We keep getting asked by builders' merchants and nurseries for something that carries a full pallet across a yard and over lawns where a forklift sinks or tears up the ground. I want a remote-controlled tracked carrier with a flat deck: 1,000 kg, either spread out or standing on the runners of a 1,200 x 1,000 pallet. The flat area should be at least 1.4 x 1.2 m. The whole machine has to go on our delivery trailers, so stay inside 1.8 m long, 1.65 m wide and 600 mm high over everything that sticks out, and under 600 kg empty.

It works outdoors in rain, and sometimes inside halls, so no exhaust. Stay at 48 V, because that's what our depots' chargers give, with 3 kW of drive power in all. Fully laden it should cover at least 30 m a minute, climb a firm 1 in 8 ramp and stand there with the power off, and turn on the spot on concrete and on soft ground. Give it at least 70 mm of clearance under the belly, and an hour of actual driving per charge on firm ground. The operator walks along with a handset, up to 100 m away and on any side. It must stop if the signal drops, and there has to be an emergency stop on the machine itself.

We'd build about 120 a year. Parts and labour together need to stay under €6,000 or the hire firms won't look at it. How you make it and who supplies what is up to you.

# The design

## What a tonne on tracks demands

I size for 1,510 kg all up: 1,000 kg of payload and about 510 kg of machine. The mass figure for the machine is 460 kg, but a tally of the pieces comes nearer 510, so I use the heavier one. That is 14.8 kN.

- **Uneven ground:** one side can stand on a single roller, idler or sprocket, which then carries 7.4 kN. Two diagonal corners can carry the whole machine.
- **1 in 8 ramp:** climbing force 14.8 x 0.124 = 1.84 kN, plus 5 % rolling resistance, 0.74 kN. At a sprocket pitch radius of 149 mm this is 2.58 x 149 / 2 = 192 N m a side.
- **Turning on the spot:** the tracks must be dragged sideways. This is the hardest case, and it sets the layout of the running gear.

## Where the deck, tracks and drive go

| Choice | Taken | Alternative, and why it loses |
|---|---|---|
| Deck | Above the tracks, 1,600 x 1,400 | Between them: track and guard take 219 mm a side, so 1,650 - 438 = 1,212 mm is left before running gaps and rim |
| Track contact | Four rollers a side on a 594 mm base; sprocket and idler 8 mm off hard ground | Ground contact over all 1,224 mm: about 387 N m a sprocket to turn on concrete, against 270 |
| Steering | One 1.5 kW motor a track | One 3 kW motor needs clutches and a cross drive |
| Reducer | 40:1 worm, motor lying lengthwise | Planetary: less loss, but dearer; the €6,000 decides |
| Battery | Four 12 V, 52 Ah lead-acid blocks | Lithium is lighter, but the mass limit has room and the cost limit has not |
| Roller mounting | Rigid | Sprung arms add pivots and cost at a walking pace |

## What skidding round asks of the drive

The bottom rollers stand 99 and 297 mm from the middle, 198 on average. The tracks are 1.22 m apart. On concrete at a friction of 0.6, scrubbing takes 0.6 x 14,800 x 0.198 / 1.22 x 0.149 = 215 N m a sprocket. Rolling adds 55, which makes 270 N m.

Each motor gives 9.5 N m, so 9.5 x 40 x 0.72 = 274 N m at the sprocket. The size 75 reducer is good for only 220 lasting and 440 briefly, and the controllers are set to suit: 30 A lasting, 60 A peak. The ramp lies inside the lasting rating. A turn on concrete uses the short-time rating for some seconds.

On soft ground the whole track bears, with a mean lever of 306 mm and double the rolling resistance. That takes about 440 N m, which is the limit itself.

At 1,500 rpm the sprocket turns at 37.5 rpm. Thirteen teeth of 72 mm give 35 m a minute.

## Keeping track loads out of the gearbox

The sprocket overhangs the hull by 165 mm. A flanged iron housing, bolted to a 12.7 mm drive plate, carries the shaft in two 6207 bearings 113 mm apart. The reducer is registered on the same housing, so one piece sets everything in line. The hollow wheel floats 1 mm each way on the shaft and sees torque only.

With 7.4 kN on the sprocket, the outer bearing carries 7.4 x 165 / 113 = 10.8 kN, inside its static rating of about 15. Two keys hold the sprocket: 220 N m / 17 mm over 2 x 70 x 3 mm, three quarters of it bearing, is 41 MPa.

The reducer's case reaches down to 97 mm and the floor lies at 130. A folded sump at 82 mm makes room for it, so the rest of the floor can stay high.

## Taking up the track

The idler runs in a fork that slides 240 mm deep in the track beam. An M20 screw pushes on the fork's yoke. Travel is 60 mm inward to free the track, and 28 mm outward for stretch. At full stretch, 7.4 kN on the idler puts 7.4 x 246 / 2 = 910 N m on each arm, or 185 MPa. That is why the arms are S355. There is no recoil spring, so a stone in the track loads the fork directly. That load has still to be worked out for the fork, its screw and the sprocket's shaft; if they can't bear it, a spring must go between screw and yoke.

## Carrying the deck down to the ground

A frame of 50 mm tube lies on two full-length 50 x 70 bearers, welded to the hull's sides. Hollow sections keep the mass down. Two 50 x 50 x 4 cross members tie the hull to the track frames. An idler at full stretch stands 271 mm ahead of the front one, so with 7.4 kN on that idler the front one carries 7.4 x 1,046 / 775 = 10.0 kN, and 10.0 kN x 165 mm / 9.8 cm³ = 168 MPa in S235. A bulkhead at the front and the thick drive plates at the rear brace the hull against racking; its stress and twist on two diagonal corners are still to be calculated before release.

## Making 120 a year

At this volume nothing pays for a press tool. Sheet and plate are laser-cut, and tubes are sawn square so that they butt without mitres. Only the wheels and housings justify patterns.

| Pieces | Material | Process |
|---|---|---|
| Deck frame, bearers, cross members, track beams | S235 tube | Sawn, drilled, welded |
| Deck plate, floor, hull sides, cheeks, gussets, strap lugs | S235 | Laser; strap lugs' edges rounded |
| Sump, tray, nose panel, guards | S235 | Laser, folded |
| Drive plates | S355, 12.7 mm | Laser; seat milled |
| Fork arms, tension lugs | S355 | Laser; arms bevelled, lugs tapped |
| Rollers, idlers | Ductile iron | Sand-cast, turned |
| Bearing housings | Cast iron | Sand-cast, turned |
| Sprockets | 42CrMo4 | Cast with teeth, turned, hardened |
| Drive shafts | 42CrMo4 | Turned, milled, ground |
| Axles | C45 | Turned, ground |
| Panel gaskets | Foam | Laser |

Bought: tracks, motors, brakes, reducers, bearings, seals, batteries, controllers, contactor, radio set, switches and fasteners.

## Power, stop and radio

Battery current runs through a 100 A fuse, a key isolator and a contactor to both controllers, in 16 mm² cable. Phase leads are 6 mm². Leads to the control panel pass through clips on the rear cross member and hang in a loop, so the panel can swing off for service.

The stop button opens the brake supply, the controllers' key inputs and the contactor coil by wire, whatever the processor does. One antenna stands outside the steel on the rear panel and another on the nose, whose lead runs in a sleeve over the batteries and the bulkhead. The receiver uses the stronger signal. Foam gaskets lie behind both panels; the nose's is open at its foot to drain.

## Building it and getting back in

1. Weld the hull, then the track frames to it; weld the deck frame and forks apart. Coat them with threads and seats masked.
2. Slide the rollers, complete with bearings, into the cheeks' open slots. Fit forks and idlers.
3. Bolt on the shaft housings, slide in the geared motors, draw on the sprockets.
4. Lay on the tracks and tension them.
5. Fit electrics, batteries, panels, guards and deck.

Sixteen screws release the deck plate. Each battery then lifts out by its handles between two cross ribs, once the clamp bar is off.

## Check against the brief

- **1,000 kg, spread or on a pallet:** spread, met by calculation: even half of it on the middle of one cross rib is 4.9 kN x 890 mm / 4 / 5.5 cm³ = 198 MPa in S235. On a pallet, to be tested: the end blocks of its middle runner bring about 1,000 / 9 = 110 kg each, and between ribs one small foot may carry only about 100 kg. So a lengthwise rib lies under each of these blocks, from the outer cross rib to the rim. Even with a whole block on its middle, that cross rib sees only 1.1 kN x 890 mm / 4 / 5.5 cm³ = 45 MPa.
- **Flat area:** met, against 1,400 x 1,200; 1,498 x 1,338 mm between the corner notches and inside the side screws.
- **Length, width, height:** met, within 1,800 x 1,650 x 600; 1,600 x 1,477 x 527 mm over deck, guard screws and strap lugs, and 1,621 mm long with the tracks at full stretch. The stop button has a short stem, which keeps its head 8 mm inside the deck's edge. One 14 mm longer would put it 5 mm outside, where a blow could wreck the only emergency stop.
- **Under 600 kg:** met at either estimate, 460 or 510 kg; to be weighed.
- **48 V, 3 kW:** met by the motors' rating; the current set to spare the reducers leaves about 2.4 kW lasting. To free the rest, the larger reducer must bear 274 N m lasting, and the controllers' lasting current must rise from 30 to about 37 A. Open question to the buyer: do the depots' chargers suit sealed lead-acid blocks and a socket fused at 10 A?
- **30 m a minute:** met at 35, at rated motor speed.
- **1 in 8 ramp:** met, 192 of 220 N m. Holding needs 137 N m; the 12 N m brakes give 480 through the reducer.
- **Turn on the spot, concrete:** met for short turns, 270 of 440 N m; above the lasting rating of 220.
- **Turn on the spot, soft ground:** missed when fully laden. It may stall and must turn in an arc. The drive needs a stronger reducer and more peak current, worked out with a margin over 440 N m. A size 90 case costs more and reaches 103 mm from its shaft, not 86, so the sump and the rear panel's foot must move out round it and still clear the ground by 70 mm.
- **70 mm belly clearance:** met as drawn at 81 mm, under the control panel's lower edge; to be worked out again with the larger reducer. The guards outside the tracks hang to 58 mm.
- **One hour's driving:** to be tested. 0.74 kN at 0.585 m/s through the drive's losses is about 0.7 kW, from 2.5 kWh.
- **Lawns:** not shown. With the whole track bearing, 14.8 kN / (2 x 1,224 x 180 mm) is 34 kPa; sinking and torn turf must be tried fully laden, on wet grass and in turns.
- **Halls:** met; the drive runs on batteries and has no exhaust.
- **Rain:** to be tested. It does not wade.
- **100 m radio, any side:** to be tested. I expect it behind the machine; ahead of the nose the hull screens the rear antenna, and the second one on the nose is there for that side.
- **Stop on lost signal, emergency stop:** provided; to be tested.
- **€6,000:** not costed; parts and labour must be added up for 120 a year before release. Worm reducers, lead-acid blocks, rigid rollers and tool-free steelwork serve it.

The deck's corners are for light lashing only; the machine is lifted under its hull. Eye bolts there would invite a crane's hooks, and an M8 one bears 140 kg at best. So each corner has a welded lug with a slot of 30 x 5 mm: 25 mm webbing threads through it, but no crane's hook or lifting shackle goes in.

I haven't drawn the larger reducer into the model below. It holds up the machine's release for the series.

design.py (build123d, millimetres) builds the pieces and their assembly, and ends with product, the parts list, where each made piece names the folder of its shop programs. Its other words: bodies: what moves as one, the first standing still; joins: how the copies of a body hold; joints: a tree, each at 0 in the pose drawn; stops: copies that meet at the end of a range; couples: gears, screws, belts and cables; followers: pushed along until they touch; rolls: how it runs on the floor; cables: drawn only; order: each copy with the way it comes from, and how far; show: about six seconds of the product at work; along: threaded on before the wire is fixed; carries: the load of its use; yearly: how many are made in a year; spec: the ratings, loads, sizes and flows of such a product; drives: what moves each axis; tools: tool points with their payload; tolerances: datums, sizes and fits that matter, by piece. Part 1 of 3:

FILE: design.py
"""Remote-controlled tracked carrier with a flat deck. The control end is -x, the right track -y."""
from math import asin, atan2, cos, degrees, pi, radians, sin, sqrt, tan

from build123d import *


# Stock sheet and plate
SHIM_T, PANEL_T, SHEET_T, WALL_T, CHEEK_T, PAD_T, PLATE_T, BLOCK_T, LUG_T = 1.52, 1.9, 3.04, 3.42, 4.76, 6.35, 9.53, 12.7, 19.05
PANEL_BEND, SHEET_BEND = 2.5, 3.5  # inside radii
EDGE_BREAK = 0.3  # on the cut edges that a hand meets; pieces too large to tumble are brushed to it before the coat
CLEAR = {3: 3.4, 4: 4.5, 5: 5.5, 6: 6.6, 8: 9, 10: 11, 12: 13.5, 16: 17, 20: 22}  # clearance holes
PITCHES = {3: 0.5, 4: 0.7, 5: 0.8, 6: 1, 8: 1.25, 10: 1.5, 12: 1.75, 16: 2, 20: 2.5}
VENT = 5  # weld vent and drain in closed tubes
RIVET_NUT_D, RIVET_NUT_HEAD, RIVET_NUT_L = 9, 12, 14  # countersunk M6 rivet nut as set
CLINCH = {5: (6.4, 8.7, 2), 6: (8.75, 11.05, 4.08)}  # self-clinching nuts: hole, body, its height
SIDES = (-1, 1)  # right, left

# Deck
DECK_L, DECK_W, DECK_TOP = 1600, 1400, 500
RIM, RIM_WALL = 50, 2
RIM_TOP = DECK_TOP - SHEET_T
RIM_Z, RIM_BOTTOM = RIM_TOP - RIM / 2, RIM_TOP - RIM
RIM_X, RIM_Y = (DECK_L - RIM) / 2, (DECK_W - RIM) / 2
CAP_INSET = 1  # leaves a corner for the bead
DECK_INSET, DECK_NOTCH, CORNER_PAD = 5, 56, 42
SIDE_SCREW_X = [(k - 1.5) * 480 for k in range(4)]
END_SCREW_Y = [(k - 1.5) * 414 for k in range(4)]
DECK_SCREWS = [(x, s * RIM_Y) for s in SIDES for x in SIDE_SCREW_X] + [(s * RIM_X, y) for s in SIDES for y in END_SCREW_Y]
CORNERS = [(a * RIM_X, b * RIM_Y) for a in SIDES for b in SIDES]
STRAP_LUG, STRAP_SLOT, STRAP_TURNS = (46, 24), (30, 5), (-45, 45, 45, -45)  # each slot faces the deck's middle
CROSS_RIB_X = (-375, 0, 375)
TAB_X, TAB_L, TAB_W, TAB_HOLE = (-560, 560), 60, 45, 13  # deck to hull

# Hull
HULL_Y, BEARER_H = 445, 70
BEARER_Y, BEARER_Z = HULL_Y + RIM / 2, RIM_BOTTOM - BEARER_H / 2
WALL_TOP, WALL_JOINT, DRIVE_T = RIM_BOTTOM - BLOCK_T, -360, BLOCK_T
FLOOR_Z, SUMP_Z = 130, 82
FLOOR_TOP = FLOOR_Z + SHEET_T
WALL_IN, DRIVE_IN = HULL_Y - WALL_T, HULL_Y - DRIVE_T
CROSS, CROSS_WALL, CROSS_X, CROSS_PLAY = 50, 4, (-400, 375), 0.25
CROSS_Z, FLOOR_X0, NOSE_X = FLOOR_TOP + CROSS / 2, CROSS_X[0] - CROSS / 2, CROSS_X[1] + CROSS / 2
NOSE_Z, NOSE_RAKE, NOSE_L = 165, 36, 472
NOSE_SCREW_Y, NOSE_LOW_Z, NOSE_HIGH = (-410, 0, 410), 148, 442
PANEL_X, PANEL_LEAN, PANEL_H, PANEL_W = -700, 9, 365, 888
PANEL_SCREW_Y, PANEL_LOW, PANEL_HIGH = [NOSE_SCREW_Y[0], *((k - 1.5) * 170 for k in range(4)), NOSE_SCREW_Y[-1]], 18, 354
RAIL_W, RAIL_T, RAKE_SPAN = 30, 8, (12, 428)  # rails behind the panels' edges; the rake rails' ends up the nose
REAR_RAIL_AT, NOSE_RAIL_AT, RAKE_RAIL_AT = PANEL_H - RAIL_W / 2, RAKE_SPAN[1] + RAIL_W / 2, sum(RAKE_SPAN) / 2
RAKE_SCREWS = [(s * (WALL_IN - RAIL_W / 2), RAKE_RAIL_AT) for s in SIDES]
NOSE_SCREWS = [(y, NOSE_HIGH) for y in NOSE_SCREW_Y] + RAKE_SCREWS
GASKET_T, GASKET_GAP = 4, 2.8  # closed-cell foam behind both panels: free, and squeezed
PANEL_FACE = GASKET_GAP + PANEL_T
RIM_SEAL, RIM_SEAL_CORNER, RIM_SEAL_X, RIM_SEAL_PROUD = (2 * HULL_Y - 1, 8, 6), 2, (-757, 764), 2  # foam strips on the deck's end tubes
AIR_SLOT, AIR_SLOTS = (30, 8), [(410 + 16 * k, 315) for k in range(6)]  # vent the batteries; spray that gets in runs down the nose and out
BULKHEAD_X, BULKHEAD_Z = NOSE_X - 1.5 * CROSS_WALL - WALL_T, FLOOR_TOP + CROSS  # at the front edge of the cross member's flat top
BULKHEAD_LAP, BULKHEAD_SNIPE, BULKHEAD_HOLE, BULKHEAD_HOLES, BULKHEAD_PITCH = 10, 4, 100, 4, 200
BULKHEAD_H = RIM_BOTTOM - BEARER_H + BULKHEAD_LAP - BULKHEAD_Z  # its top corners bear on the bearers' bottom walls
SUMP_FLANGE, RAMP_X, RAMP, SUMP_LIP = 30, -505, 35, 35
DRAIN, DRAINS, SUMP_DRAINS = 8, [(-100, s * 380) for s in SIDES], [(-600, s * 150) for s in SIDES]
PANEL = Plane((PANEL_X, 0, SUMP_Z), x_dir=(0, -1, 0), z_dir=(-cos(radians(PANEL_LEAN)), 0, -sin(radians(PANEL_LEAN))))
NOSE = Plane((NOSE_X, 0, NOSE_Z), x_dir=(0, 1, 0), z_dir=(sin(radians(NOSE_RAKE)), 0, -cos(radians(NOSE_RAKE))))
STOP_AT, ISOLATOR_AT, SOCKET_AT = (255, 258), (20, 250), (-170, 250)  # on the control panel
DISPLAY_AT, ANTENNA_AT, BREAKER_AT = (385, 320), (418, 287), (385, 287)  # in its corner beside the right bearer
NOSE_ANTENNA_AT = (0, 360)  # on the nose panel, under the deck's front edge
STOP_HOLE, ISOLATOR_HOLE, SOCKET_HOLE, DISPLAY_HOLE, BREAKER_HOLE, SMA_HOLE = 22.3, 22.3, 20.3, (45.4, 26.4), 12.5, 6.7

# Track, 180 x 72 x 47
TRACK_Y, TRACK_W, PITCH, LINKS, TEETH = 610, 180, 72, 47, 13
# Sprocket and idler stand WHEEL_LIFT off hard ground, so that the machine skids round on its rollers' short base
TRACK_OUT, WHEEL_LIFT, SPROCKET_X, TRACK_PHASE = 175, 8, -606, 10
AXLE_Z = TRACK_OUT + WHEEL_LIFT
CORD_R, CENTRES = TEETH * PITCH / (2 * pi), (LINKS - TEETH) * PITCH / 2
IDLER_X = SPROCKET_X + CENTRES
TRACK_IN, TRACK_BACK = 137, 159  # radii of the belt's inside and of the lugs' roots
LUG_BAR_L, LUG_BAR_Y, LUG_STEM, LUG_KNEE, LUG_SWEEP, LUG_STAGGER, LUG_FLANK = 46, (14, 28), 18, 52, 26, 8, 5
LUG_SHOULDER, BELT_SHOULDER = (30, 7), (32, 11)  # the crown of the tread, and the taper inside toward each edge
POCKET_L, POCKET_W, POCKET_R = 44, 28, 155
HORN_H, HORN_L, HORN_Y = 20, (24, 12), ((15, 29), (17, 24))  # at the root and at the tip

# Track frame
BEAM_W, BEAM_H, BEAM_WALL, BEAM_CORNER, BEAM_X = 120, 60, 4, 8, (CROSS_X[0] - CROSS / 2, NOSE_X)  # EN 10219 tube
BEAM_BOTTOM, BEAM_TOP = AXLE_Z - BEAM_H / 2, AXLE_Z + BEAM_H / 2
CHEEK_X, CHEEK_BOTTOM, EAR_R, EAR_ROOT = (-445, 460), 118, 24, 48
CHEEK_OUT = BEAM_W / 2 + CHEEK_T
GUSSET_Z, WEB_X = (128, 207), (BEAM_X[0] + 5, BEAM_X[1] - 5 - PAD_T)  # where the cross members meet the track frames
ROLLER_D, ROLLER_W, ROLLER_TREAD, ROLLER_WAIST, ROLLER_GROOVE = 92, 112, 104, 42, (27, 33)  # 15 clear of the beam on top and 23 below, the waist 5 clear of the horns
ROLLER_X, ROLLER_Z = [(k - 1.5) * 2.75 * PITCH for k in range(4)], TRACK_OUT - TRACK_IN + ROLLER_D / 2  # no two meet a core at once
ROLLER_AT = [(x, ROLLER_Z) for x in ROLLER_X] + [(-85, AXLE_Z + TRACK_IN - ROLLER_D / 2)]
ROLLER_BEARING, IDLER_BEARING, DRIVE_BEARING = (20, 47, 14), (25, 52, 15), (35, 72, 17)  # 6204, 6205, 6207
ROLLER_SEAL, IDLER_SEAL = (28, 47, 7), (32, 52, 7)  # DIN 3760, pressed in flush, on the spacers
# Only the ring that turns under the load is tight. The seats are drawn at the middle of their fits
TIGHT_SEAT, SLIDING_AXLE = -0.02, -0.01  # wheels: N7 and g5
SLIDING_SEAT, TIGHT_SHAFT = 0.02, 0.01  # drive: H7 and k6
ROLLER_COLLAR, IDLER_COLLAR, WHEEL_PLAY, SHOULDER = 33, 17, 0.15, 3  # half lengths between the bearings; the wheel's shoulders lie closer
ROLLER_BORE, IDLER_BORE = 32, IDLER_BEARING[1] - 2 * SHOULDER  # between the shoulders, clear of the inner rings
STACK_PLAY = 0.2  # at each spacer's end, so that the wheel goes in between the welded walls; the nuts draw these in
AXLE_THREAD, AXLE_STUB, AXLE_SHORT = 16, 26, 0.5  # the shoulder ends short, so that the nut clamps spacer and inner ring
IDLER_RIM, IDLER_RIM_T, IDLER_WEB, IDLER_HUB, IDLER_W = 26, 11, 9, 72, 80
ARM_H, ARM_OUT, ARM_EDGE, ARM_X, TAIL_X = 50, 54.8, 4, (160, 644), 170  # the bevels clear the tube's corners up to R5.6
ARM_IN = ARM_OUT - BLOCK_T
# The tension screw only pushes on the yoke's flat back, so the fork's guide alone carries the idler; a 30 spanner clears the beam
TENSION, ROD_D, ROD_L, ROD_Z, LUG_TOP = 60, 20, 130, BEAM_TOP + 35, BEAM_TOP + 61
LUG_X, YOKE_X = BEAM_X[1] - 5 - LUG_T, BEAM_X[1] + TENSION

# Guards
GUARD_Y, GUARD_Z, GUARD_R, GUARD_STRAIGHT, GUARD_FLANGE = 731, 181, 123, 1228, 24
CHEVRON_PITCH, CHEVRON_TIP, CHEVRON_END, CHEVRON_W, CHEVRON_H = 210, 198, 59, 47, 58
ROSETTE_IN, ROSETTE_OUT, ROSETTE_SPOKE, ROSETTE_NOTCH = (17, 31), (40, 54), 10, (10, 14)
GUARD_SCREW_X, GUARD_SCREW_Z = 397, 86
BRACKET_W, BRACKET_L, POST_D = 34, 200, 20
BRACKET_Y = GUARD_Y - SHEET_T - PAD_T
POST_L = BRACKET_Y - TRACK_Y - CHEEK_OUT

# Drive: along each shaft, outward from the face of the housing's shim
DRIVE_Y = HULL_Y + SHIM_T
SPROCKET_AT, SPROCKET_HUB, SPROCKET_HUB_D, SPROCKET_BORE = TRACK_Y - DRIVE_Y, (-28, 62), 64, 34  # the hub's faces, from the teeth
TOOTH_R, TOOTH_ROOT, TOOTH_TIP, TOOTH_T, SPROCKET_RIM, SPROCKET_WEB = 152, 36, 16, 22, 122, 10
FLANGE, FLANGE_T, FLANGE_R, FLANGE_BOLTS = 150, 14, 16, 118
SPIGOT_D, SPIGOT_L, BARREL_D, HOUSING_L, BARREL_FILLET = 134, 28, 92, 132, 3
OUTER_BEARING, INNER_BEARING, END_PLAY, CIRCLIP = 103, -10, 0.3, (2.5, 75, 2.65)  # DIN 472: thickness, groove, its width
SEAL, SEAL_AT = (45, 62, 8), 124
SLEEVE_AT, HUB_AT = OUTER_BEARING + DRIVE_BEARING[2], SPROCKET_AT + SPROCKET_HUB[0]
SHAFT_COLLAR, SHAFT_GAP, SHAFT_TAP, SHAFT_THREAD = 42, 1, 12, 26
END_WASHER_D = 45
# Size 75 worm reducer: 95 spigot, eight M8 on a 115 circle, 28 hollow shaft
RATIO, WORM_Z, CASE_R, CASE_TOP, CASE_Y, CASE_NOSE = 40, 75, 86, 119, 54, 112.5
REGISTER, REGISTER_H, CASE_BOLTS, CASE_SCREWS, HOLLOW_D, HOLLOW_L = 95, 3.5, 115, 8, 28, 120
REDUCER_AT = -SPIGOT_L - CASE_Y
REDUCER_Y, MOTOR_X, MOTOR_Z = DRIVE_Y + REDUCER_AT, SPROCKET_X + CASE_NOSE, AXLE_Z + WORM_Z
FLOAT = 1  # at each end of the hollow shaft, which the reducer's own bearings locate
WASHERS_AT, SHAFT_SHOULDER = (REDUCER_AT - HOLLOW_L / 2 - FLOAT, SPROCKET_AT + SPROCKET_HUB[1]), REDUCER_AT + HOLLOW_L / 2 + FLOAT
SHAFT_ENDS = (WASHERS_AT[0], WASHERS_AT[1] - SHAFT_GAP)
# Two keys in the sprocket's tight hub: 41 MPa on their flanks at rated torque and 82 at peak, with three quarters of them bearing
REDUCER_KEY, SPROCKET_KEY = (8, 7, 110, 4), (10, 8, 80, 5)  # DIN 6885 A: width, height, length, depth in the shaft
# 130 frame motor: 110 spigot, M8 on a 145 circle, 24 shaft
MOTOR, MOTOR_L, MOTOR_FLANGE, MOTOR_SPIGOT, MOTOR_BOLTS, MOTOR_SHAFT = 130, 205, 14, 110, 145, (24, 50)
MOTOR_NM, MOTOR_RPM, WORM_EFFICIENCY, BOX_X = 9.5, 1500, 0.72, 150
REDUCER_NM = 220  # the reducer's catalogue torque; it bears twice that briefly
BRAKE_D, BRAKE_L, BRAKE_BOLTS = 104, 44, 90

# Battery and electrics
BATTERY, BATTERY_X, BATTERY_PITCH, POLE_X = (224, 135, 178), 222, 140, 92
BATTERY_Y = [(k - 1.5) * BATTERY_PITCH for k in range(4)]
BATTERY_Z = FLOOR_TOP + PANEL_T
BATTERY_TOP = BATTERY_Z + BATTERY[2]
TRAY_L, TRAY_W, TRAY_H, TRAY_CORNER = 228, 4 * BATTERY_PITCH, 30, 8  # each block stands free in its own pocket
BAR, BAR_WALL, BAR_L, BAR_PAD, TIE_Y, TIE_L = 30, 2, 660, 3, 310, 228
PAD_SQUEEZE = 0.5
BOSS = 36
ELECTRICS, ELECTRICS_X, ELECTRICS_Z = (410, 480), -145, FLOOR_TOP + BLOCK_T
ELECTRICS_TOP = ELECTRICS_Z + SHEET_T
ELECTRICS_SCREWS = [(ELECTRICS_X + a * 190, b * 225) for a in SIDES for b in SIDES]
# Each unit: where it stands, and its screws from there
CONTROLLER_AT, CONTROLLER_EARS = [(-235, s * 150) for s in SIDES], [(a * 93, b * 35) for a in SIDES for b in SIDES]
CONTACTOR_AT, CONTACTOR_EARS = (-85, -50), [(-36, 0), (36, 0)]
RESISTOR_AT, RESISTOR_EARS = (-85, -115), [(-33, 0), (33, 0)]
TERMINAL_AT, TERMINAL_EARS = (-80, 12), [(-36, 0), (36, 0)]
DIODE_AT, DIODE_EARS = (20, 40), [(0, -40), (0, 40)]
FUSE_AT, FUSE_EARS = (-20, -175), [(-58, 0), (58, 0)]
NEGATIVE_AT, NEGATIVE_EARS = (-20, 185), [(-58, 0), (58, 0)]
CONVERTER_AT, CONVERTER_EARS = (-75, 100), [(0, -42), (0, 42)]
FUSE_BLOCK_AT, FUSE_BLOCK_EARS = (20, -85), [(0, -36), (0, 36)]
RECEIVER_AT, RECEIVER_EARS = (-160, 35), [(0, -30), (0, 30)]
UNITS = [*((at, CONTROLLER_EARS) for at in CONTROLLER_AT), (CONTACTOR_AT, CONTACTOR_EARS), (RESISTOR_AT, RESISTOR_EARS), (TERMINAL_AT, TERMINAL_EARS), (DIODE_AT, DIODE_EARS), (FUSE_AT, FUSE_EARS),
         (NEGATIVE_AT, NEGATIVE_EARS), (CONVERTER_AT, CONVERTER_EARS), (FUSE_BLOCK_AT, FUSE_BLOCK_EARS), (RECEIVER_AT, RECEIVER_EARS)]
UNIT_SCREWS, EAR_T = [(x + a, y + b) for (x, y), ears in UNITS for a, b in ears], 4
BOARD, BOARD_CORNER, BOARD_T, BOARD_AT, STANDOFF_L, STANDOFF_D = (90, 70), 3, 1.6, (-260, 0), 12, 4.2
BOARD_HOLES = [(a * 40, b * 30) for a in SIDES for b in SIDES]
BOARD_Z = ELECTRICS_Z + STANDOFF_L
BOARD_PLUGS = {"supply": (38, 16), "coil": (38, -16), "receiver": (38, 0), "stop": (-38, 0), "precharge": (-38, -16), "charger": (-38, 16), "right": (0, -28), "left": (0, 28)}
CLIPS, CLIP_BORE, CLIP_OFF, CLIP_T = [(CROSS_X[0], y, FLOOR_TOP + CROSS + BLOCK_T) for y in (-110, -20)], 17, 24, 2  # hold the control panel's thin and its battery leads
HANDSET_AT = (-654, -198)


# ---------------------------------------------------------------- shared shapes
def box_section(w, h, wall, corner=None):
    corner = corner or 1.5 * wall
    with BuildSketch(Plane.YZ) as section:
        RectangleRounded(w, h, corner)
        RectangleRounded(w - 2 * wall, h - 2 * wall, corner - wall, mode=Mode.SUBTRACT)
    return section.sketch


def half_section(points, radii=()):
    """A profile of (r, z) to revolve about z; radii: (corner's index, radius)."""
    with BuildSketch(Plane.XZ) as section:
        Polygon(*points, align=None)
        for k, radius in radii:
            fillet(section.vertices().sort_by_distance((*points[k], 0))[0], radius)
    return section.sketch


def both_ways(points):
    """A profile's upper half, completed about z = 0."""
    return [*points, *((r, -z) for r, z in reversed(points))]


def bent_section(plane, middle, t, radius):
    """Sheet of thickness t along a line through its middle."""
    with BuildSketch(plane) as section:
        with BuildLine():
            FilletPolyline(*middle, radius=radius + t / 2)
        trace(line_width=t)
    return section.sketch


def outline_edges(part, plane=Plane.XY):
    """The edges round a piece's faces that lie parallel to plane, without those of their holes."""
    return [edge for face in part.faces().filter_by(plane) for edge in face.outer_wire().edges()]


def strip_edges(part):
    """All cut edges of a bent strip that runs along y: round its two sides, and along its two ends."""
    ends = part.faces().filter_by(GeomType.PLANE).sort_by(SortBy.AREA).filter_by(Plane.XZ, reverse=True)[:2]
    return [*(edge for edge in outline_edges(part, Plane.XZ) if edge not in ends.edges()), *ends.edges().filter_by(Axis.Y)]


def flatted_circle(d):
    """A panel switch's neck, or its hole; the flat keeps it from turning."""
    with BuildSketch() as section:
        Circle(d / 2)
        with Locations((0, d - 1.5)):
            Rectangle(d, d, mode=Mode.SUBTRACT)
    return section.sketch


def square_pattern(side):
    return [(a * side / 2, b * side / 2) for a in SIDES for b in SIDES]


def circle_pattern(d, count, start=0):
    return [(d / 2 * cos(radians(start + k * 360 / count)), d / 2 * sin(radians(start + k * 360 / count))) for k in range(count)]


def panel_x(z):
    return PANEL_X - (z - SUMP_Z) * tan(radians(PANEL_LEAN))


ON = (Align.CENTER, Align.CENTER, Align.MIN)
UNDER = (Align.CENTER, Align.CENTER, Align.MAX)


# ---------------------------------------------------------------- deck
RIM_END_L, RIM_SIDE_L, OUTRIGGER_L = DECK_W - 2 * SHEET_T, DECK_L - 2 * RIM, RIM_Y - BEARER_Y - RIM
PALLET_RIB_L, RIB_SNIPE = RIM_SIDE_L / 2 - CROSS_RIB_X[-1] - RIM / 2, 20


def make_deck_plate():
    with BuildPart() as part:
        with BuildSketch():
            Rectangle(DECK_L - 2 * DECK_INSET, DECK_W - 2 * DECK_INSET)
            with GridLocations(DECK_L, DECK_W, 2, 2):
                Rectangle(2 * (DECK_NOTCH - DECK_INSET), 2 * (DECK_NOTCH - DECK_INSET), mode=Mode.SUBTRACT)
            fillet(vertices(), 2)
            with Locations(DECK_SCREWS):
                Circle(4, mode=Mode.SUBTRACT)  # wide, for the welded frame's scatter
        extrude(amount=SHEET_T)
        chamfer(outline_edges(part), EDGE_BREAK)
    return part.part


def make_rim_end():
    with BuildPart() as part:
        extrude(box_section(RIM, RIM, RIM_WALL), amount=RIM_END_L / 2, both=True)
        chamfer(outline_edges(part, Plane.YZ), EDGE_BREAK)
        with Locations([(y, 0, RIM / 2) for y in END_SCREW_Y]):
            CounterSinkHole(RIVET_NUT_D / 2, RIVET_NUT_HEAD / 2, RIM / 2, 90)
    return part.part


def make_rim_side():
    with BuildPart() as part:
        extrude(box_section(RIM, RIM, RIM_WALL), amount=RIM_SIDE_L / 2, both=True)
        chamfer(outline_edges(part, Plane.YZ), EDGE_BREAK)
        with Locations([(x, 0, RIM / 2) for x in SIDE_SCREW_X]):
            CounterSinkHole(RIVET_NUT_D / 2, RIVET_NUT_HEAD / 2, RIM / 2, 90)
    return part.part


def vented_tube(w, h, wall, length):
    """Box tube with a vent in the middle of its underside."""
    with BuildPart() as part:
        extrude(box_section(w, h, wall), amount=length / 2, both=True)
        Cylinder(VENT / 2, h, align=UNDER, mode=Mode.SUBTRACT)
    return part.part


def make_long_rib():  # lies on the bearer and closes the hull
    return vented_tube(RIM, RIM, RIM_WALL, RIM_SIDE_L)


def make_cross_rib():
    return vented_tube(RIM, RIM, RIM_WALL, 2 * HULL_Y)


def make_outrigger():  # props the rim side's middle, in line with a cross rib
    return vented_tube(RIM, RIM, RIM_WALL, OUTRIGGER_L)


def make_pallet_rib():
    """Lies under an end block of a pallet's middle runner. One sloping saw cut lets the rim's foam strip pass over its end."""
    with BuildPart() as part:
        add(vented_tube(RIM, RIM, RIM_WALL, PALLET_RIB_L))
        with Locations((PALLET_RIB_L / 2, 0, RIM / 2)):
            Box(RIB_SNIPE, 2 * RIM, RIB_SNIPE, rotation=(0, 45, 0), mode=Mode.SUBTRACT)
    return part.part


def plate(w, h, t, corner, hole=0):
    with BuildPart() as part:
        with BuildSketch():
            RectangleRounded(w, h, corner)
            if hole:
                Circle(hole / 2, mode=Mode.SUBTRACT)
        extrude(amount=t)
    return part.part


def make_rim_cap():
    return plate(RIM - 2 * CAP_INSET, RIM - 2 * CAP_INSET, SHEET_T, 2)


def make_corner_pad():
    return plate(CORNER_PAD, CORNER_PAD, PAD_T, 3)


def make_strap_lug():
    """For light lashing with 25 mm webbing. No crane's hook goes into its slot: the machine is lifted by forks or slings under its hull."""
    w, h = STRAP_LUG
    with BuildPart() as part:
        with BuildSketch(Plane.XZ), Locations((0, h / 2)):
            RectangleRounded(w, h, 4)
            SlotOverall(*STRAP_SLOT, mode=Mode.SUBTRACT)
        extrude(amount=PAD_T / 2, both=True)
        fillet(faces().filter_by(Plane.XZ).edges(), 1.5)  # spares the webbing
    return part.part


def make_deck_tab():
    return plate(TAB_L, TAB_W, PLATE_T, 2, TAB_HOLE)


def make_deck_block():
    return plate(TAB_L, TAB_W, BLOCK_T, 2, 10)


def make_rim_seal():  # self-adhesive
    return plate(*RIM_SEAL, RIM_SEAL_CORNER)


# ---------------------------------------------------------------- hull
BEARER_L, CROSS_L = DECK_L - 2 * SHEET_T, 2 * (TRACK_Y - CHEEK_OUT)


def make_bearer():
    with BuildPart() as part:
        add(vented_tube(RIM, BEARER_H, RIM_WALL, BEARER_L))
        chamfer(outline_edges(part, Plane.YZ), EDGE_BREAK)
    return part.part


def make_bearer_cap():
    return plate(RIM - 2 * CAP_INSET, BEARER_H - 2 * CAP_INSET, SHEET_T, 2)


def make_rear_cross_member():
    return vented_tube(CROSS, CROSS, CROSS_WALL, CROSS_L)


def make_front_cross_member():
    with BuildPart() as part:
        extrude(box_section(CROSS, CROSS, CROSS_WALL), amount=CROSS_L / 2, both=True)
        with Locations(Plane.XZ.offset(CROSS / 2)), Locations([(y, NOSE_LOW_Z - CROSS_Z) for y in NOSE_SCREW_Y]):
            CounterSinkHole(RIVET_NUT_D / 2, RIVET_NUT_HEAD / 2, CROSS / 2, 90)
    return part.part


def make_hull_side():
    """Outline in the machine's x and z; the notch drops over the front cross member, and the rake leaves room for the gasket."""
    notch_x, notch_z, foot = NOSE_X - CROSS - CROSS_PLAY, FLOOR_TOP + CROSS, NOSE_Z + GASKET_GAP / cos(radians(NOSE_RAKE))
    rake = lambda z: NOSE_X + (z - foot) / tan(radians(NOSE_RAKE))
    with BuildPart() as part:
        with BuildSketch():
            Polygon((WALL_JOINT, FLOOR_Z), (notch_x, FLOOR_Z), (notch_x, notch_z), (NOSE_X + CROSS_PLAY, notch_z), (NOSE_X + CROSS_PLAY, foot + 3),
                    (rake(foot + 3), foot + 3), (rake(WALL_TOP - 3), WALL_TOP - 3), (rake(WALL_TOP - 3), WALL_TOP), (WALL_JOINT, WALL_TOP), align=None)
            with Locations(AIR_SLOTS):
                SlotOverall(*AIR_SLOT, rotation=90, mode=Mode.SUBTRACT)
        extrude(amount=WALL_T)
    return part.part


def make_front_bulkhead():
    """Keeps the hull's sides square to the front cross member when one track climbs. The batteries breathe through its holes."""
    with BuildPart() as part:
        with BuildSketch():
            Rectangle(2 * WALL_IN, BULKHEAD_H, align=(Align.CENTER, Align.MIN))
            chamfer(vertices().group_by(Axis.Y)[0], BULKHEAD_SNIPE)
            with Locations((0, BULKHEAD_H / 2)), GridLocations(BULKHEAD_PITCH, 0, BULKHEAD_HOLES, 1):
                Circle(BULKHEAD_HOLE / 2, mode=Mode.SUBTRACT)
        extrude(amount=WALL_T)
    return part.part


def make_drive_plate():
    """The rear of the hull's side, about the sprocket's axis. Both plates are held on one dummy shaft for welding."""
    ramp_top = RAMP_X + (FLOOR_Z - SUMP_Z) / tan(radians(RAMP))
    outline = [(PANEL_X, SUMP_Z), (RAMP_X + 20, SUMP_Z), (ramp_top + 50, FLOOR_Z - 14), (WALL_JOINT, FLOOR_Z - 14), (WALL_JOINT, WALL_TOP), (panel_x(WALL_TOP), WALL_TOP)]
    with BuildPart() as part:
        with BuildSketch():
            Polygon(*[(x - SPROCKET_X, z - AXLE_Z) for x, z in outline], align=None)
            with Locations((CROSS_X[0] - SPROCKET_X, CROSS_Z - CROSS_PLAY - AXLE_Z)):
                RectangleRounded(CROSS + 2 * CROSS_PLAY, CROSS + 2 * CROSS_PLAY, 1.5 * CROSS_WALL, mode=Mode.SUBTRACT)
        extrude(amount=DRIVE_T)
        chamfer(outline_edges(part), EDGE_BREAK)
        Hole(SPIGOT_D / 2)
        with Locations(square_pattern(FLANGE_BOLTS)):
            Hole(12 / 2)
    return part.part


def make_floor():
    with BuildPart() as part:
        with BuildSketch():
            half = [(NOSE_X, WALL_IN), (WALL_JOINT + CROSS_PLAY, WALL_IN), (WALL_JOINT + CROSS_PLAY, DRIVE_IN), (FLOOR_X0, DRIVE_IN)]
            Polygon(*both_ways(half), align=None)
            with Locations(DRAINS):
                Circle(DRAIN / 2, mode=Mode.SUBTRACT)
        extrude(amount=SHEET_T)
    return part.part


def sump_middle():
    """The sump pan's section in x and z, from its flange behind the control panel to its lip under the floor."""
    low, high, inward = SUMP_Z + SHEET_T / 2, FLOOR_Z - SHEET_T / 2, SHEET_T / 2 / cos(radians(PANEL_LEAN))
    top = SUMP_Z + SUMP_FLANGE
    return [(panel_x(top) + inward, top), (panel_x(low) + inward, low), (RAMP_X, low), (RAMP_X + (high - low) / tan(radians(RAMP)), high), (FLOOR_X0 + SUMP_LIP, high)]


def make_sump_pan():
    with BuildPart() as part:
        extrude(bent_section(Plane.XZ, sump_middle(), SHEET_T, SHEET_BEND), amount=DRIVE_IN, both=True)
        chamfer(strip_edges(part), EDGE_BREAK)
        with Locations(PANEL), Locations([(y, PANEL_LOW) for y in PANEL_SCREW_Y]):
            Cylinder(CLINCH[6][0] / 2, 4 * SHEET_T, mode=Mode.SUBTRACT)
        with Locations([(x, y, SUMP_Z) for x, y in SUMP_DRAINS]):
            Cylinder(DRAIN / 2, 4 * SHEET_T, mode=Mode.SUBTRACT)
    return part.part


def panel_rail(length, screws, off=0):
    with BuildPart() as part:
        Box(length, RAIL_W, RAIL_T)
        with Locations([(y, off) for y in screws]):
            Hole(6 / 2)
    return part.part


def make_rear_rail():
    return panel_rail(2 * DRIVE_IN, PANEL_SCREW_Y, PANEL_HIGH - REAR_RAIL_AT)


def make_nose_rail():
    return panel_rail(2 * WALL_IN, NOSE_SCREW_Y, NOSE_HIGH - NOSE_RAIL_AT)


def make_rake_rail():
    return panel_rail(RAKE_SPAN[1] - RAKE_SPAN[0], [0])


PANEL_HOLE = 8  # wide, for the welded hull's scatter
PANEL_SCREWS = [(y, v) for v in (PANEL_LOW, PANEL_HIGH) for y in PANEL_SCREW_Y]


def make_control_panel():
    with BuildPart() as part:
        with BuildSketch():
            RectangleRounded(PANEL_W, PANEL_H, 3, align=(Align.CENTER, Align.MIN))
            for places, d in ((PANEL_SCREWS, PANEL_HOLE), ([STOP_AT], STOP_HOLE), ([SOCKET_AT], SOCKET_HOLE), ([BREAKER_AT], BREAKER_HOLE), ([ANTENNA_AT], SMA_HOLE)):
                with Locations(places):
                    Circle(d / 2, mode=Mode.SUBTRACT)
            with Locations(ISOLATOR_AT):
                add(flatted_circle(ISOLATOR_HOLE), mode=Mode.SUBTRACT)
            with Locations(DISPLAY_AT):
                Rectangle(*DISPLAY_HOLE, mode=Mode.SUBTRACT)
        extrude(amount=PANEL_T)
        chamfer(outline_edges(part), EDGE_BREAK)
    return part.part


def make_panel_gasket():  # self-adhesive
    with BuildPart() as part:
        with BuildSketch():
            with Locations((0, PANEL_H / 2)):
                RectangleRounded(PANEL_W, PANEL_H, 3)
                RectangleRounded(2 * DRIVE_IN, PANEL_H - 2 * RAIL_W, 3, mode=Mode.SUBTRACT)
            with Locations(PANEL_SCREWS):
                Circle(PANEL_HOLE / 2, mode=Mode.SUBTRACT)
        extrude(amount=GASKET_T)
    return part.part


def make_nose_gasket():  # self-adhesive; open at the foot, where the nose drains
    low, high = RAKE_SPAN
    with BuildPart() as part:
        with BuildSketch():
            with Locations((0, low)):
                Rectangle(PANEL_W, high + RAIL_W - low, align=(Align.CENTER, Align.MIN))
                Rectangle(2 * (WALL_IN - RAIL_W), high - low, align=(Align.CENTER, Align.MIN), mode=Mode.SUBTRACT)
            fillet(vertices(), 3)
            with Locations(NOSE_SCREWS):
                Circle(PANEL_HOLE / 2, mode=Mode.SUBTRACT)
        extrude(amount=GASKET_T)
    return part.part


def nose_middle():
    """The nose panel's section in x and z, from the foot of its strip up the rake."""
    knee = (NOSE_X + PANEL_T / 2, NOSE_Z - PANEL_T / 2 * tan(radians(45 - NOSE_RAKE / 2)))
    end = NOSE.from_local_coords((0, NOSE_L, PANEL_T / 2))
    return [(knee[0], FLOOR_Z), knee, (end.X, end.Z)]


def make_nose_panel():
    with BuildPart() as part:
        extrude(bent_section(Plane.XZ, nose_middle(), PANEL_T, PANEL_BEND), amount=PANEL_W / 2, both=True)
        chamfer(strip_edges(part), EDGE_BREAK)
        with Locations(Plane.YZ.offset(NOSE_X)), Locations([(y, NOSE_LOW_Z) for y in NOSE_SCREW_Y]):
            Cylinder(PANEL_HOLE / 2, 4 * PANEL_T, mode=Mode.SUBTRACT)
        with Locations(NOSE), Locations([NOSE_ANTENNA_AT]):
            Cylinder(SMA_HOLE / 2, 4 * PANEL_T, mode=Mode.SUBTRACT)
        with Locations(NOSE), Locations(NOSE_SCREWS):
            Cylinder(PANEL_HOLE / 2, 4 * PANEL_T, mode=Mode.SUBTRACT)
    return part.part


# ---------------------------------------------------------------- track frames and guards
BEAM_L = BEAM_X[1] - BEAM_X[0]


def make_track_beam():  # its open end guides the fork
    with BuildPart() as part:
        extrude(box_section(BEAM_W, BEAM_H, BEAM_WALL, BEAM_CORNER), amount=BEAM_L / 2, both=True)
    return part.part


def make_beam_cap():
    return plate(BEAM_W - 4 * CAP_INSET, BEAM_H - 2 * CAP_INSET, SHEET_T, BEAM_CORNER - CAP_INSET)


def make_beam_web():  # ties the cheeks together under the beam, in line with a cross member's wall
    return plate(BEAM_W, BEAM_BOTTOM - GUSSET_Z[0], PAD_T, 1)


def make_frame_gusset():
    """Lapped on a cross member from the hull to the cheek, where it reaches from the web to the beam's top."""
    length, lap = CROSS_L / 2 - HULL_Y - 2, CROSS / 2 - 10
    with BuildPart() as part:
        with BuildSketch():
            Polygon((0, GUSSET_Z[0] - CROSS_Z), (length, -lap), (length, lap), (0, GUSSET_Z[1] - CROSS_Z), align=None)
            fillet(vertices().group_by(Axis.X)[-1], 6)
        extrude(amount=PAD_T)
    return part.part


def make_cheek():
    """Outline in the machine's x and z. The load presses each axle into the end of its slot; the horn at the front stays the tension lug."""
    back, front = CHEEK_X
    with BuildPart() as part:
        with BuildSketch():
            Polygon((back, CHEEK_BOTTOM), (front, CHEEK_BOTTOM), (front, BEAM_TOP), (BEAM_X[1], LUG_TOP), (LUG_X, LUG_TOP), (LUG_X, BEAM_TOP), (back, BEAM_TOP), align=None)
            fillet([v for v in vertices() if v.Y < AXLE_Z], 20)
            fillet([v for v in vertices() if v.Y > AXLE_Z], 5)
            for x, z in ROLLER_AT:
                way = 1 if z > AXLE_Z else -1
                root, tip = AXLE_Z + way * BEAM_H / 2, z + way * EAR_R
                with Locations((x, (root + tip) / 2)):
                    Trapezoid(2 * EAR_ROOT, abs(tip - root), 76, rotation=90 - 90 * way)
                fillet([v for v in vertices() if abs(v.Y - tip) < 0.1 and abs(v.X - x) < EAR_ROOT], 12)
                with Locations((x, z + way * EAR_R)):
                    SlotCenterToCenter(2 * EAR_R, AXLE_THREAD + 0.4, rotation=90, mode=Mode.SUBTRACT)
        extrude(amount=CHEEK_T)
        chamfer(outline_edges(part), EDGE_BREAK)
    return part.part


def make_tension_lug():  # welded to the beam and to both cheeks' horns
    with BuildPart() as part:
        with BuildSketch():
            with Locations((0, BEAM_TOP - ROD_Z)):
                RectangleRounded(BEAM_W, LUG_TOP - BEAM_TOP, 2, align=(Align.CENTER, Align.MIN))
            Circle(ROD_D / 2, mode=Mode.SUBTRACT)
        extrude(amount=LUG_T)
    return part.part


def make_fork_arm():
    """About the idler's axis, its outer face on top; track tension presses the axle into the slot's end."""
    back, front = ARM_X[0] - IDLER_X, ARM_X[1] - IDLER_X
    with BuildPart() as part:
        with BuildSketch():
            with Locations((back, 0)):
                Rectangle(front - back, ARM_H, align=(Align.MIN, Align.CENTER))
            chamfer(vertices().group_by(Axis.X)[0], 4)
            fillet(vertices().group_by(Axis.X)[-1], 12)
            with Locations((front, 0)):
                SlotCenterToCenter(2 * front, AXLE_THREAD + 0.4, mode=Mode.SUBTRACT)
        extrude(amount=BLOCK_T)
        with BuildSketch(Plane.YZ), Locations([(s * ARM_H / 2, BLOCK_T) for s in SIDES]):
            RegularPolygon(ARM_EDGE, 4)
        extrude(amount=back, both=True, mode=Mode.SUBTRACT)
    return part.part


def make_fork_yoke():  # about the tension screw's axis
    with BuildPart() as part:
        with BuildSketch():
            with Locations((0, AXLE_Z - ARM_H / 2 - ROD_Z)):
                Rectangle(2 * ARM_IN, LUG_TOP - AXLE_Z + ARM_H / 2, align=(Align.CENTER, Align.MIN))
            fillet(vertices().group_by(Axis.Y)[-1], 20)
        extrude(amount=BLOCK_T)
    return part.part


def make_fork_tail():  # lower than the arms, so that its beads clear the beam
    return plate(2 * ARM_IN, 36, BLOCK_T, 1)


def make_guard_post():
    with BuildPart() as part:
        Cylinder(POST_D / 2, POST_L, align=ON)
    return part.part


def make_guard_bracket():
    with BuildPart() as part:
        with BuildSketch():
            RectangleRounded(BRACKET_W, BRACKET_L, 4)
            with Locations([(0, s * GUARD_SCREW_Z) for s in SIDES]):
                Circle(6 / 2, mode=Mode.SUBTRACT)
        extrude(amount=PAD_T)
    return part.part


GUARD_FOLD, GUARD_RELIEF = GUARD_R - 4, 4  # where the fold begins, and the notch at each of its ends


def guard_face():
    with BuildSketch() as openings:
        for k in range(3):
            tip, end = CHEVRON_TIP + k * CHEVRON_PITCH, CHEVRON_END + k * CHEVRON_PITCH
            Polygon((tip, 0), (end + CHEVRON_W, CHEVRON_H), (end, CHEVRON_H), (tip - CHEVRON_W, 0), (end, -CHEVRON_H), (end + CHEVRON_W, -CHEVRON_H), align=None)
        mirror(about=Plane.YZ)
        Circle(ROSETTE_IN[1])
        Circle(ROSETTE_IN[0], mode=Mode.SUBTRACT)
        with PolarLocations(0, 2, 45, 180):
            Rectangle(2 * ROSETTE_OUT[0], ROSETTE_SPOKE, mode=Mode.SUBTRACT)
        with PolarLocations(0, 8):
            Polygon(*both_ways([(r, w / 2) for r, w in zip(ROSETTE_OUT, ROSETTE_NOTCH)][::-1]), align=None)
    with BuildSketch() as face:
        SlotCenterToCenter(GUARD_STRAIGHT, 2 * GUARD_R)
        with Locations((0, GUARD_FOLD)):
            Rectangle(GUARD_STRAIGHT, GUARD_R, align=(Align.CENTER, Align.MIN), mode=Mode.SUBTRACT)
        with Locations([(s * (GUARD_STRAIGHT + GUARD_RELIEF) / 2, GUARD_FOLD + GUARD_RELIEF) for s in SIDES]):
            SlotCenterToCenter(2 * GUARD_RELIEF + 2, GUARD_RELIEF, rotation=90, mode=Mode.SUBTRACT)  # bend relief
        add(openings.sketch, mode=Mode.SUBTRACT)
        with GridLocations(2 * GUARD_SCREW_X, 2 * GUARD_SCREW_Z, 2, 2):
            Circle(PANEL_HOLE / 2, mode=Mode.SUBTRACT)
    return face.sketch


def guard_middle():
    top = GUARD_FOLD + SHEET_BEND + SHEET_T / 2
    return [(GUARD_FOLD - 10, -SHEET_T / 2), (top, -SHEET_T / 2), (top, -GUARD_FLANGE)]


def make_guard():
    """The outside lies at z = 0; the flange turns in along the top."""
    with BuildPart() as part:
        extrude(guard_face(), amount=-SHEET_T)
        extrude(bent_section(Plane.YZ, guard_middle(), SHEET_T, SHEET_BEND), amount=GUARD_STRAIGHT / 2, both=True)
        folds = [edge for edge in edges().filter_by(Axis.X) if edge.center().Y > GUARD_FOLD - 1 and edge.center().Z > 1 - GUARD_FLANGE]
        corners = [edge for edge in edges().filter_by(GeomType.LINE) if abs(edge.length - SHEET_T) < 0.01]
        chamfer([edge for edge in edges() if edge not in folds + corners], EDGE_BREAK)
    return part.part


# ---------------------------------------------------------------- wheels, axles and the drive
def seat_radius(bearing):
    return (bearing[1] + (SLIDING_SEAT if bearing == DRIVE_BEARING else TIGHT_SEAT)) / 2


def journal_radius(bearing):
    return (bearing[0] + (TIGHT_SHAFT if bearing == DRIVE_BEARING else SLIDING_AXLE)) / 2


def wheel_bore(bearing, collar, width, through):
    """From the middle outward: shoulder, one seat for bearing and seal, lead-in."""
    r, floor = seat_radius(bearing), collar - WHEEL_PLAY
    return [(through / 2, floor), (r, floor), (r, width / 2 - 0.8), (r + 0.8, width / 2)]


ROLLER_EDGE, IDLER_EDGE, BUSH_EDGE, CAST_DRAFT = 1.5, 2, 0.5, tan(radians(2))


def roller_end():
    """From the hub's face to the tread; it falls away from the cheek, so that dirt is thrown out."""
    r, z = ROLLER_D / 2, ROLLER_TREAD / 2
    return [(ROLLER_BEARING[1] / 2 + 6, ROLLER_W / 2), (r - ROLLER_EDGE, z + ROLLER_EDGE), (r, z)]


def make_roller():
    half = [*wheel_bore(ROLLER_BEARING, ROLLER_COLLAR, ROLLER_W, ROLLER_BORE), *roller_end(), (ROLLER_D / 2, ROLLER_GROOVE[1]), (ROLLER_WAIST / 2, ROLLER_GROOVE[0])]
    with BuildPart() as part:
        revolve(half_section(both_ways(half), [(len(half) - 1, 4), (len(half), 4)]), Axis.Z)
    return part.part


def idler_web():
    """As cast, from the hub's face to the rim's."""
    hub, rim = IDLER_HUB / 2, TRACK_IN - IDLER_RIM_T
    return [(hub, IDLER_W / 2), (hub + (IDLER_W - IDLER_WEB) / 2 * CAST_DRAFT, IDLER_WEB / 2), (rim - 3, IDLER_WEB / 2), (rim, IDLER_RIM / 2)]


def make_idler():
    half = [*wheel_bore(IDLER_BEARING, IDLER_COLLAR, IDLER_W, IDLER_BORE), *idler_web(), (TRACK_IN - IDLER_EDGE, IDLER_RIM / 2), (TRACK_IN, IDLER_RIM / 2 - IDLER_EDGE)]
    with BuildPart() as part:
        revolve(half_section(both_ways(half), [(5, 6), (6, 4), (-6, 6), (-7, 4)]), Axis.Z)
    return part.part


def axle_profile(bearing, collar, span, wall):
    """From the collar outward: seat of bearing and spacer, plain neck in the slot, thread."""
    seat, shoulder, thread, end = journal_radius(bearing), span - AXLE_SHORT, AXLE_THREAD / 2, span + wall + AXLE_STUB
    return [(bearing[0] / 2 + 3, collar), (seat, collar), (seat, shoulder - 0.8), (seat - 0.8, shoulder), (thread, shoulder), (thread, end - 1.5), (thread - 1.5, end)]


ROLLER_AXLE = (ROLLER_BEARING, ROLLER_COLLAR, BEAM_W / 2 - STACK_PLAY, CHEEK_T)
IDLER_AXLE = (IDLER_BEARING, IDLER_COLLAR, ARM_IN - STACK_PLAY, BLOCK_T)


def axle(sizes):
    profile = axle_profile(*sizes)
    with BuildPart() as part:
        revolve(half_section(both_ways([(0, profile[-1][1]), *profile[::-1]])), Axis.Z)
    return part.part


def make_roller_axle():
    return axle(ROLLER_AXLE)


def make_idler_axle():
    return axle(IDLER_AXLE)


def spacer_sizes(seal, bearing, collar, span, _):
    """Bore, outside and length of the ring between an inner ring and the wall; the seal's lip runs on it."""
    return bearing[0] + 0.2, seal[0], span - collar - bearing[2]


def bush(bore, outside, length):
    with BuildPart() as part:
        Cylinder(outside / 2, length, align=ON)
        Hole(bore / 2)
        chamfer(edges().filter_by(GeomType.CIRCLE), BUSH_EDGE)
    return part.part


def make_roller_spacer():
    return bush(*spacer_sizes(ROLLER_SEAL, *ROLLER_AXLE))


def make_idler_spacer():
    return bush(*spacer_sizes(IDLER_SEAL, *IDLER_AXLE))


def tooth_outline(shrink=0.0):
    """The sprocket's outline, with a tooth on +x; shrink takes the draft off it."""
    root, tip = TRACK_IN - shrink, TOOTH_R - shrink
    foot, crown = degrees(asin((TOOTH_ROOT / 2 - shrink) / root)), degrees(asin((TOOTH_TIP / 2 - shrink) / tip))
    polar = lambda r, angle: (r * cos(radians(angle)), r * sin(radians(angle)))
    with BuildSketch() as outline:
        with BuildLine():
            for k in range(TEETH):
                a, step = k * 360 / TEETH, 360 / TEETH
                Polyline(polar(root, a - foot), polar(tip, a - crown), polar(tip, a + crown), polar(root, a + foot))
                ThreePointArc(polar(root, a + foot), polar(root, a + step / 2), polar(root, a + step - foot))
        make_face()
        fillet(vertices(), 5)
    return outline.sketch


def sprocket_casting(stock=0.0):
    """The solid wheel as it leaves the sand, with stock on the hub's faces."""
    hub, far = SPROCKET_HUB_D / 2, SPROCKET_HUB[1] + stock
    low, high = ([(0, z + stock), (hub - stock * CAST_DRAFT, z + stock), (hub + (z - SPROCKET_WEB / 2) * CAST_DRAFT, SPROCKET_WEB / 2), (SPROCKET_RIM - 3, SPROCKET_WEB / 2),
                  (SPROCKET_RIM, TOOTH_T / 2), (TRACK_IN + 2, TOOTH_T / 2), (TOOTH_R + 1, TOOTH_T / 2 - 3)] for z in map(abs, SPROCKET_HUB))
    middle, face = tooth_outline(), tooth_outline(far * CAST_DRAFT)
    with BuildPart() as part:
        loft([Pos(0, 0, -far) * face, middle, Pos(0, 0, far) * face], ruled=True)
        revolve(half_section([*high, *((r, -z) for r, z in reversed(low))], [(2, 6), (3, 4), (-3, 6), (-4, 4)]), Axis.Z, mode=Mode.INTERSECT)
    return part.part


# DIN 6885 keyways, D10 wide: the tight bore alone locates the hub, which passes over both keys without seating on their flanks
SPROCKET_KEYWAY, SPROCKET_KEYWAY_W = SPROCKET_BORE / 2 + 3.3, SPROCKET_KEY[0] + 0.07


def make_sprocket():
    with BuildPart() as part:
        add(sprocket_casting())
        r, (low, high) = SPROCKET_BORE / 2, SPROCKET_HUB
        revolve(half_section([(0, low), (r + 0.8, low), (r, low + 0.8), (r, high - 0.8), (r + 0.8, high), (0, high)]), Axis.Z, mode=Mode.SUBTRACT)
        Box(2 * SPROCKET_KEYWAY, SPROCKET_KEYWAY_W, 2 * high, mode=Mode.SUBTRACT)
    return part.part


HOUSING_CLIP = INNER_BEARING - END_PLAY - CIRCLIP[0]
# The housing alone keeps both bearings and the reducer in line, so its spigot has play for the welded plate's distortion.
HOUSING_SPIGOT, HOUSING_REGISTER, HOUSING_RECESS = SPIGOT_D - 0.4, REGISTER + 0.04, REGISTER_H + 1


def housing_relief():
    """Between the two seats the bore is wider, so that the outer bearing passes freely."""
    r, a, b = seat_radius(DRIVE_BEARING), INNER_BEARING + DRIVE_BEARING[2] + 2, OUTER_BEARING - 2
    return [(r, a), (r + 0.5, a + 2), (r + 0.5, b - 2), (r, b)]


def housing_bore():
    """From the reducer's end: register, circlip groove, both bearing seats, shoulder, seal seat."""
    r, seal, (_, groove, width), floor = seat_radius(DRIVE_BEARING), SEAL[1] / 2, CIRCLIP, -SPIGOT_L + HOUSING_RECESS
    return [(REGISTER / 2 + 0.5, -SPIGOT_L), (HOUSING_REGISTER / 2, 0.5 - SPIGOT_L), (HOUSING_REGISTER / 2, floor), (r + 1, floor), (r, floor + 1), (r, HOUSING_CLIP), (groove / 2, HOUSING_CLIP),
            (groove / 2, HOUSING_CLIP + width), (r, HOUSING_CLIP + width), *housing_relief(), (r, SLEEVE_AT), (seal, SLEEVE_AT), (seal, HOUSING_L - 0.8), (seal + 0.8, HOUSING_L)]


def make_bearing_housing():
    spigot, barrel = HOUSING_SPIGOT / 2, BARREL_D / 2
    with BuildPart() as part:
        with BuildSketch():
            RectangleRounded(FLANGE, FLANGE, FLANGE_R)
        extrude(amount=FLANGE_T, taper=2)
        revolve(half_section([(0, -SPIGOT_L), (spigot - 1, -SPIGOT_L), (spigot, 1 - SPIGOT_L), (spigot, 0), (barrel, 0), (barrel, HOUSING_L - 1), (barrel - 1, HOUSING_L), (0, HOUSING_L)]), Axis.Z)
        fillet([e for e in edges().filter_by(GeomType.CIRCLE) if abs(e.radius - barrel) < 0.01 and e.arc_center.Z < HOUSING_L / 2], BARREL_FILLET)
        revolve(half_section([(0, -SPIGOT_L), *housing_bore(), (0, HOUSING_L)]), Axis.Z, mode=Mode.SUBTRACT)
        with Locations(square_pattern(FLANGE_BOLTS)):
            Hole(CLEAR[12] / 2)
        with Locations(circle_pattern(CASE_BOLTS, CASE_SCREWS)):
            Hole(CLEAR[8] / 2)
    return part.part

def make_housing_shim():  # left out or doubled to bring the sprocket into line with the rollers
    with BuildPart() as part:
        with BuildSketch():
            RectangleRounded(FLANGE, FLANGE, FLANGE_R)
            Circle(SPIGOT_D / 2 + 1, mode=Mode.SUBTRACT)
            with Locations(square_pattern(FLANGE_BOLTS)):
                Circle(CLEAR[12] / 2, mode=Mode.SUBTRACT)
        extrude(amount=SHIM_T)
    return part.part


SLIP, KEY_FIT = 0.02, 0.02  # off the shaft where the reducer slides on, and off the keyway where a key is pressed in
HUB_FIT = 0.02  # n6: the sprocket is warmed and drawn on by its end bolt
SHAFT_DRILL, SHAFT_SINK = SHAFT_THREAD + 7, 0.3


def shaft_profile():
    a, b, c, d = (HOLLOW_D - SLIP) / 2, journal_radius(DRIVE_BEARING), SHAFT_COLLAR / 2, (SPROCKET_BORE + HUB_FIT) / 2
    (z0, z1), collar, step = SHAFT_ENDS, INNER_BEARING + DRIVE_BEARING[2], HUB_AT - SHAFT_GAP
    return [(a - 1, z0), (a, z0 + 1), (a, SHAFT_SHOULDER), (b - 0.8, SHAFT_SHOULDER), (b, SHAFT_SHOULDER + 0.8), (b, collar), (c, collar),
            (c, OUTER_BEARING), (b, OUTER_BEARING), (b, step - 0.5), (d, step), (d, z1 - 1), (d - 1, z1)]


# Each key: its size, its middle, the shaft's radius there, and its angle round the shaft
SHAFT_KEYS = [(REDUCER_KEY, REDUCER_AT, HOLLOW_D / 2, 0), *((SPROCKET_KEY, SPROCKET_AT + sum(SPROCKET_HUB) / 2, SPROCKET_BORE / 2, angle) for angle in (0, 180))]


def make_drive_shaft():
    with BuildPart() as part:
        revolve(half_section([(0, SHAFT_ENDS[0]), *shaft_profile(), (0, SHAFT_ENDS[1])]), Axis.Z)
        for (w, _, length, depth), at, r, angle in SHAFT_KEYS:
            with BuildSketch(Plane.YZ.rotated((0, 0, angle)).offset(r - depth)):
                with Locations((0, at)):
                    SlotOverall(length - KEY_FIT, w - KEY_FIT, rotation=90)
            extrude(amount=depth + 1, mode=Mode.SUBTRACT)
        core = (SHAFT_TAP - PITCHES[SHAFT_TAP]) / 2
        for end, way in zip(SHAFT_ENDS, (1, -1)):
            hole = [(0, 0), (SHAFT_TAP / 2 + SHAFT_SINK, 0), (SHAFT_TAP / 2, SHAFT_SINK), (SHAFT_TAP / 2, SHAFT_THREAD), (core, SHAFT_THREAD), (core, SHAFT_DRILL), (0, SHAFT_DRILL + core / tan(radians(70)))]
            revolve(half_section([(r, end + way * z) for r, z in hole]), Axis.Z, mode=Mode.SUBTRACT)
    return part.part


SLEEVE_L, SLEEVE_BORE = HUB_AT - SLEEVE_AT, DRIVE_BEARING[0] + 0.05


def make_seal_sleeve():  # clamps the outer bearing, and the seal runs on it
    return bush(SLEEVE_BORE, SEAL[0], SLEEVE_L)


def make_end_washer():
    with BuildPart() as part:
        Cylinder(END_WASHER_D / 2, PLATE_T, align=ON)
        Hole(CLEAR[SHAFT_TAP] / 2)
    return part.part


# ---------------------------------------------------------------- battery bay and electrics plate
def tray_middle(size):
    half = size / 2 - PANEL_T / 2
    return [(-half, TRAY_H), (-half, PANEL_T / 2), (half, PANEL_T / 2), (half, TRAY_H)]


def make_battery_tray():  # open corners
    with BuildPart() as part:
        extrude(bent_section(Plane.XZ, tray_middle(TRAY_L + 2 * PANEL_T), PANEL_T, PANEL_BEND), amount=TRAY_W / 2 - TRAY_CORNER, both=True)
        extrude(bent_section(Plane.YZ, tray_middle(TRAY_W + 2 * PANEL_T), PANEL_T, PANEL_BEND), amount=TRAY_L / 2 - TRAY_CORNER, both=True)
    return part.part


def make_floor_boss():
    return plate(BOSS, BOSS, BLOCK_T, 3, 8)


def make_battery_bar():
    with BuildPart() as part:
        extrude(box_section(BAR, BAR, BAR_WALL), amount=BAR_L / 2, both=True)
        with Locations([(s * TIE_Y, 0) for s in SIDES]):
            Hole(CLEAR[10] / 2)
    return part.part


def make_battery_pad():  # self-adhesive
    return plate(4 * BATTERY_PITCH - 10, BAR - 6, BAR_PAD, 2)


def make_tray_divider():  # welded at its ends, between the blocks' round corners
    with BuildPart() as part:
        with BuildSketch():
            Rectangle(TRAY_L, TRAY_H - PANEL_T, align=(Align.CENTER, Align.MIN))
            chamfer(vertices().group_by(Axis.Y)[0], 4)
        extrude(amount=PANEL_T)
    return part.part


def make_electrics_plate():  # in the machine's x and y
    with BuildPart() as part:
        with BuildSketch():
            with Locations((ELECTRICS_X, 0)):
                RectangleRounded(*ELECTRICS, 8)
            with Locations(ELECTRICS_SCREWS):
                Circle(CLEAR[10] / 2, mode=Mode.SUBTRACT)
            with Locations(UNIT_SCREWS):
                Circle(CLINCH[5][0] / 2, mode=Mode.SUBTRACT)
            with Locations(BOARD_AT), Locations(BOARD_HOLES):
                Circle(STANDOFF_D / 2, mode=Mode.SUBTRACT)
        extrude(amount=SHEET_T)
    return part.part


def make_control_board():
    with BuildPart() as part:
        with BuildSketch():
            RectangleRounded(*BOARD, BOARD_CORNER)
            with Locations(BOARD_HOLES):
                Circle(3.2 / 2, mode=Mode.SUBTRACT)
        extrude(amount=BOARD_T)
    return part.part


# ---------------------------------------------------------------- bought: track and drive
def track_path():
    """The cord's runs as (length, radius or 0), from above the sprocket: over the top, round the idler, under the rollers and back."""
    bend = CORD_R - TRACK_IN + ROLLER_D / 2
    rise, step, ramps = AXLE_Z - ROLLER_Z, CORD_R - bend, []
    for run in (IDLER_X - ROLLER_X[-1], ROLLER_X[0] - SPROCKET_X):
        length = sqrt(run ** 2 + rise ** 2 - step ** 2)
        angle = atan2(rise, run) - atan2(step, length)
        ramps.append([((pi - angle) * CORD_R, CORD_R), (length, 0), (angle * bend, bend)])
    return [(CENTRES, 0), *ramps[0], (ROLLER_X[-1] - ROLLER_X[0], 0), *ramps[1][::-1]]


def link_place(s):
    """A place on the track's cord, s along it, seen from the sprocket's axis: x runs with it, z points out."""
    place = Pos(0, 0, CORD_R)
    for length, radius in track_path():
        run = min(s, length)
        place *= Pos(0, 0, -radius) * Rot(0, degrees(run / radius), 0) * Pos(0, 0, radius) if radius else Pos(run, 0, 0)
        s -= run
    return place


def lug_outline(grow):
    """A T beside the centre groove, whose stem ends in a swept wing."""
    bar, stem, (y0, y1), edge = LUG_BAR_L / 2 + grow, LUG_STEM / 2 + grow, LUG_BAR_Y, TRACK_W / 2 + 1
    with BuildSketch() as outline, Locations((-LUG_STAGGER, 0)):
        Polygon((-bar, y0 - grow / 2), (bar, y0 - grow / 2), (bar, y1 + grow / 2), (stem, y1 + grow / 2), (stem, LUG_KNEE - 2), (stem + LUG_SWEEP + 2, edge),
                (LUG_SWEEP - stem - 2, edge), (-stem, LUG_KNEE + 3), (-stem, y1 + grow / 2), (-bar, y1 + grow / 2), align=None)
    return outline.sketch
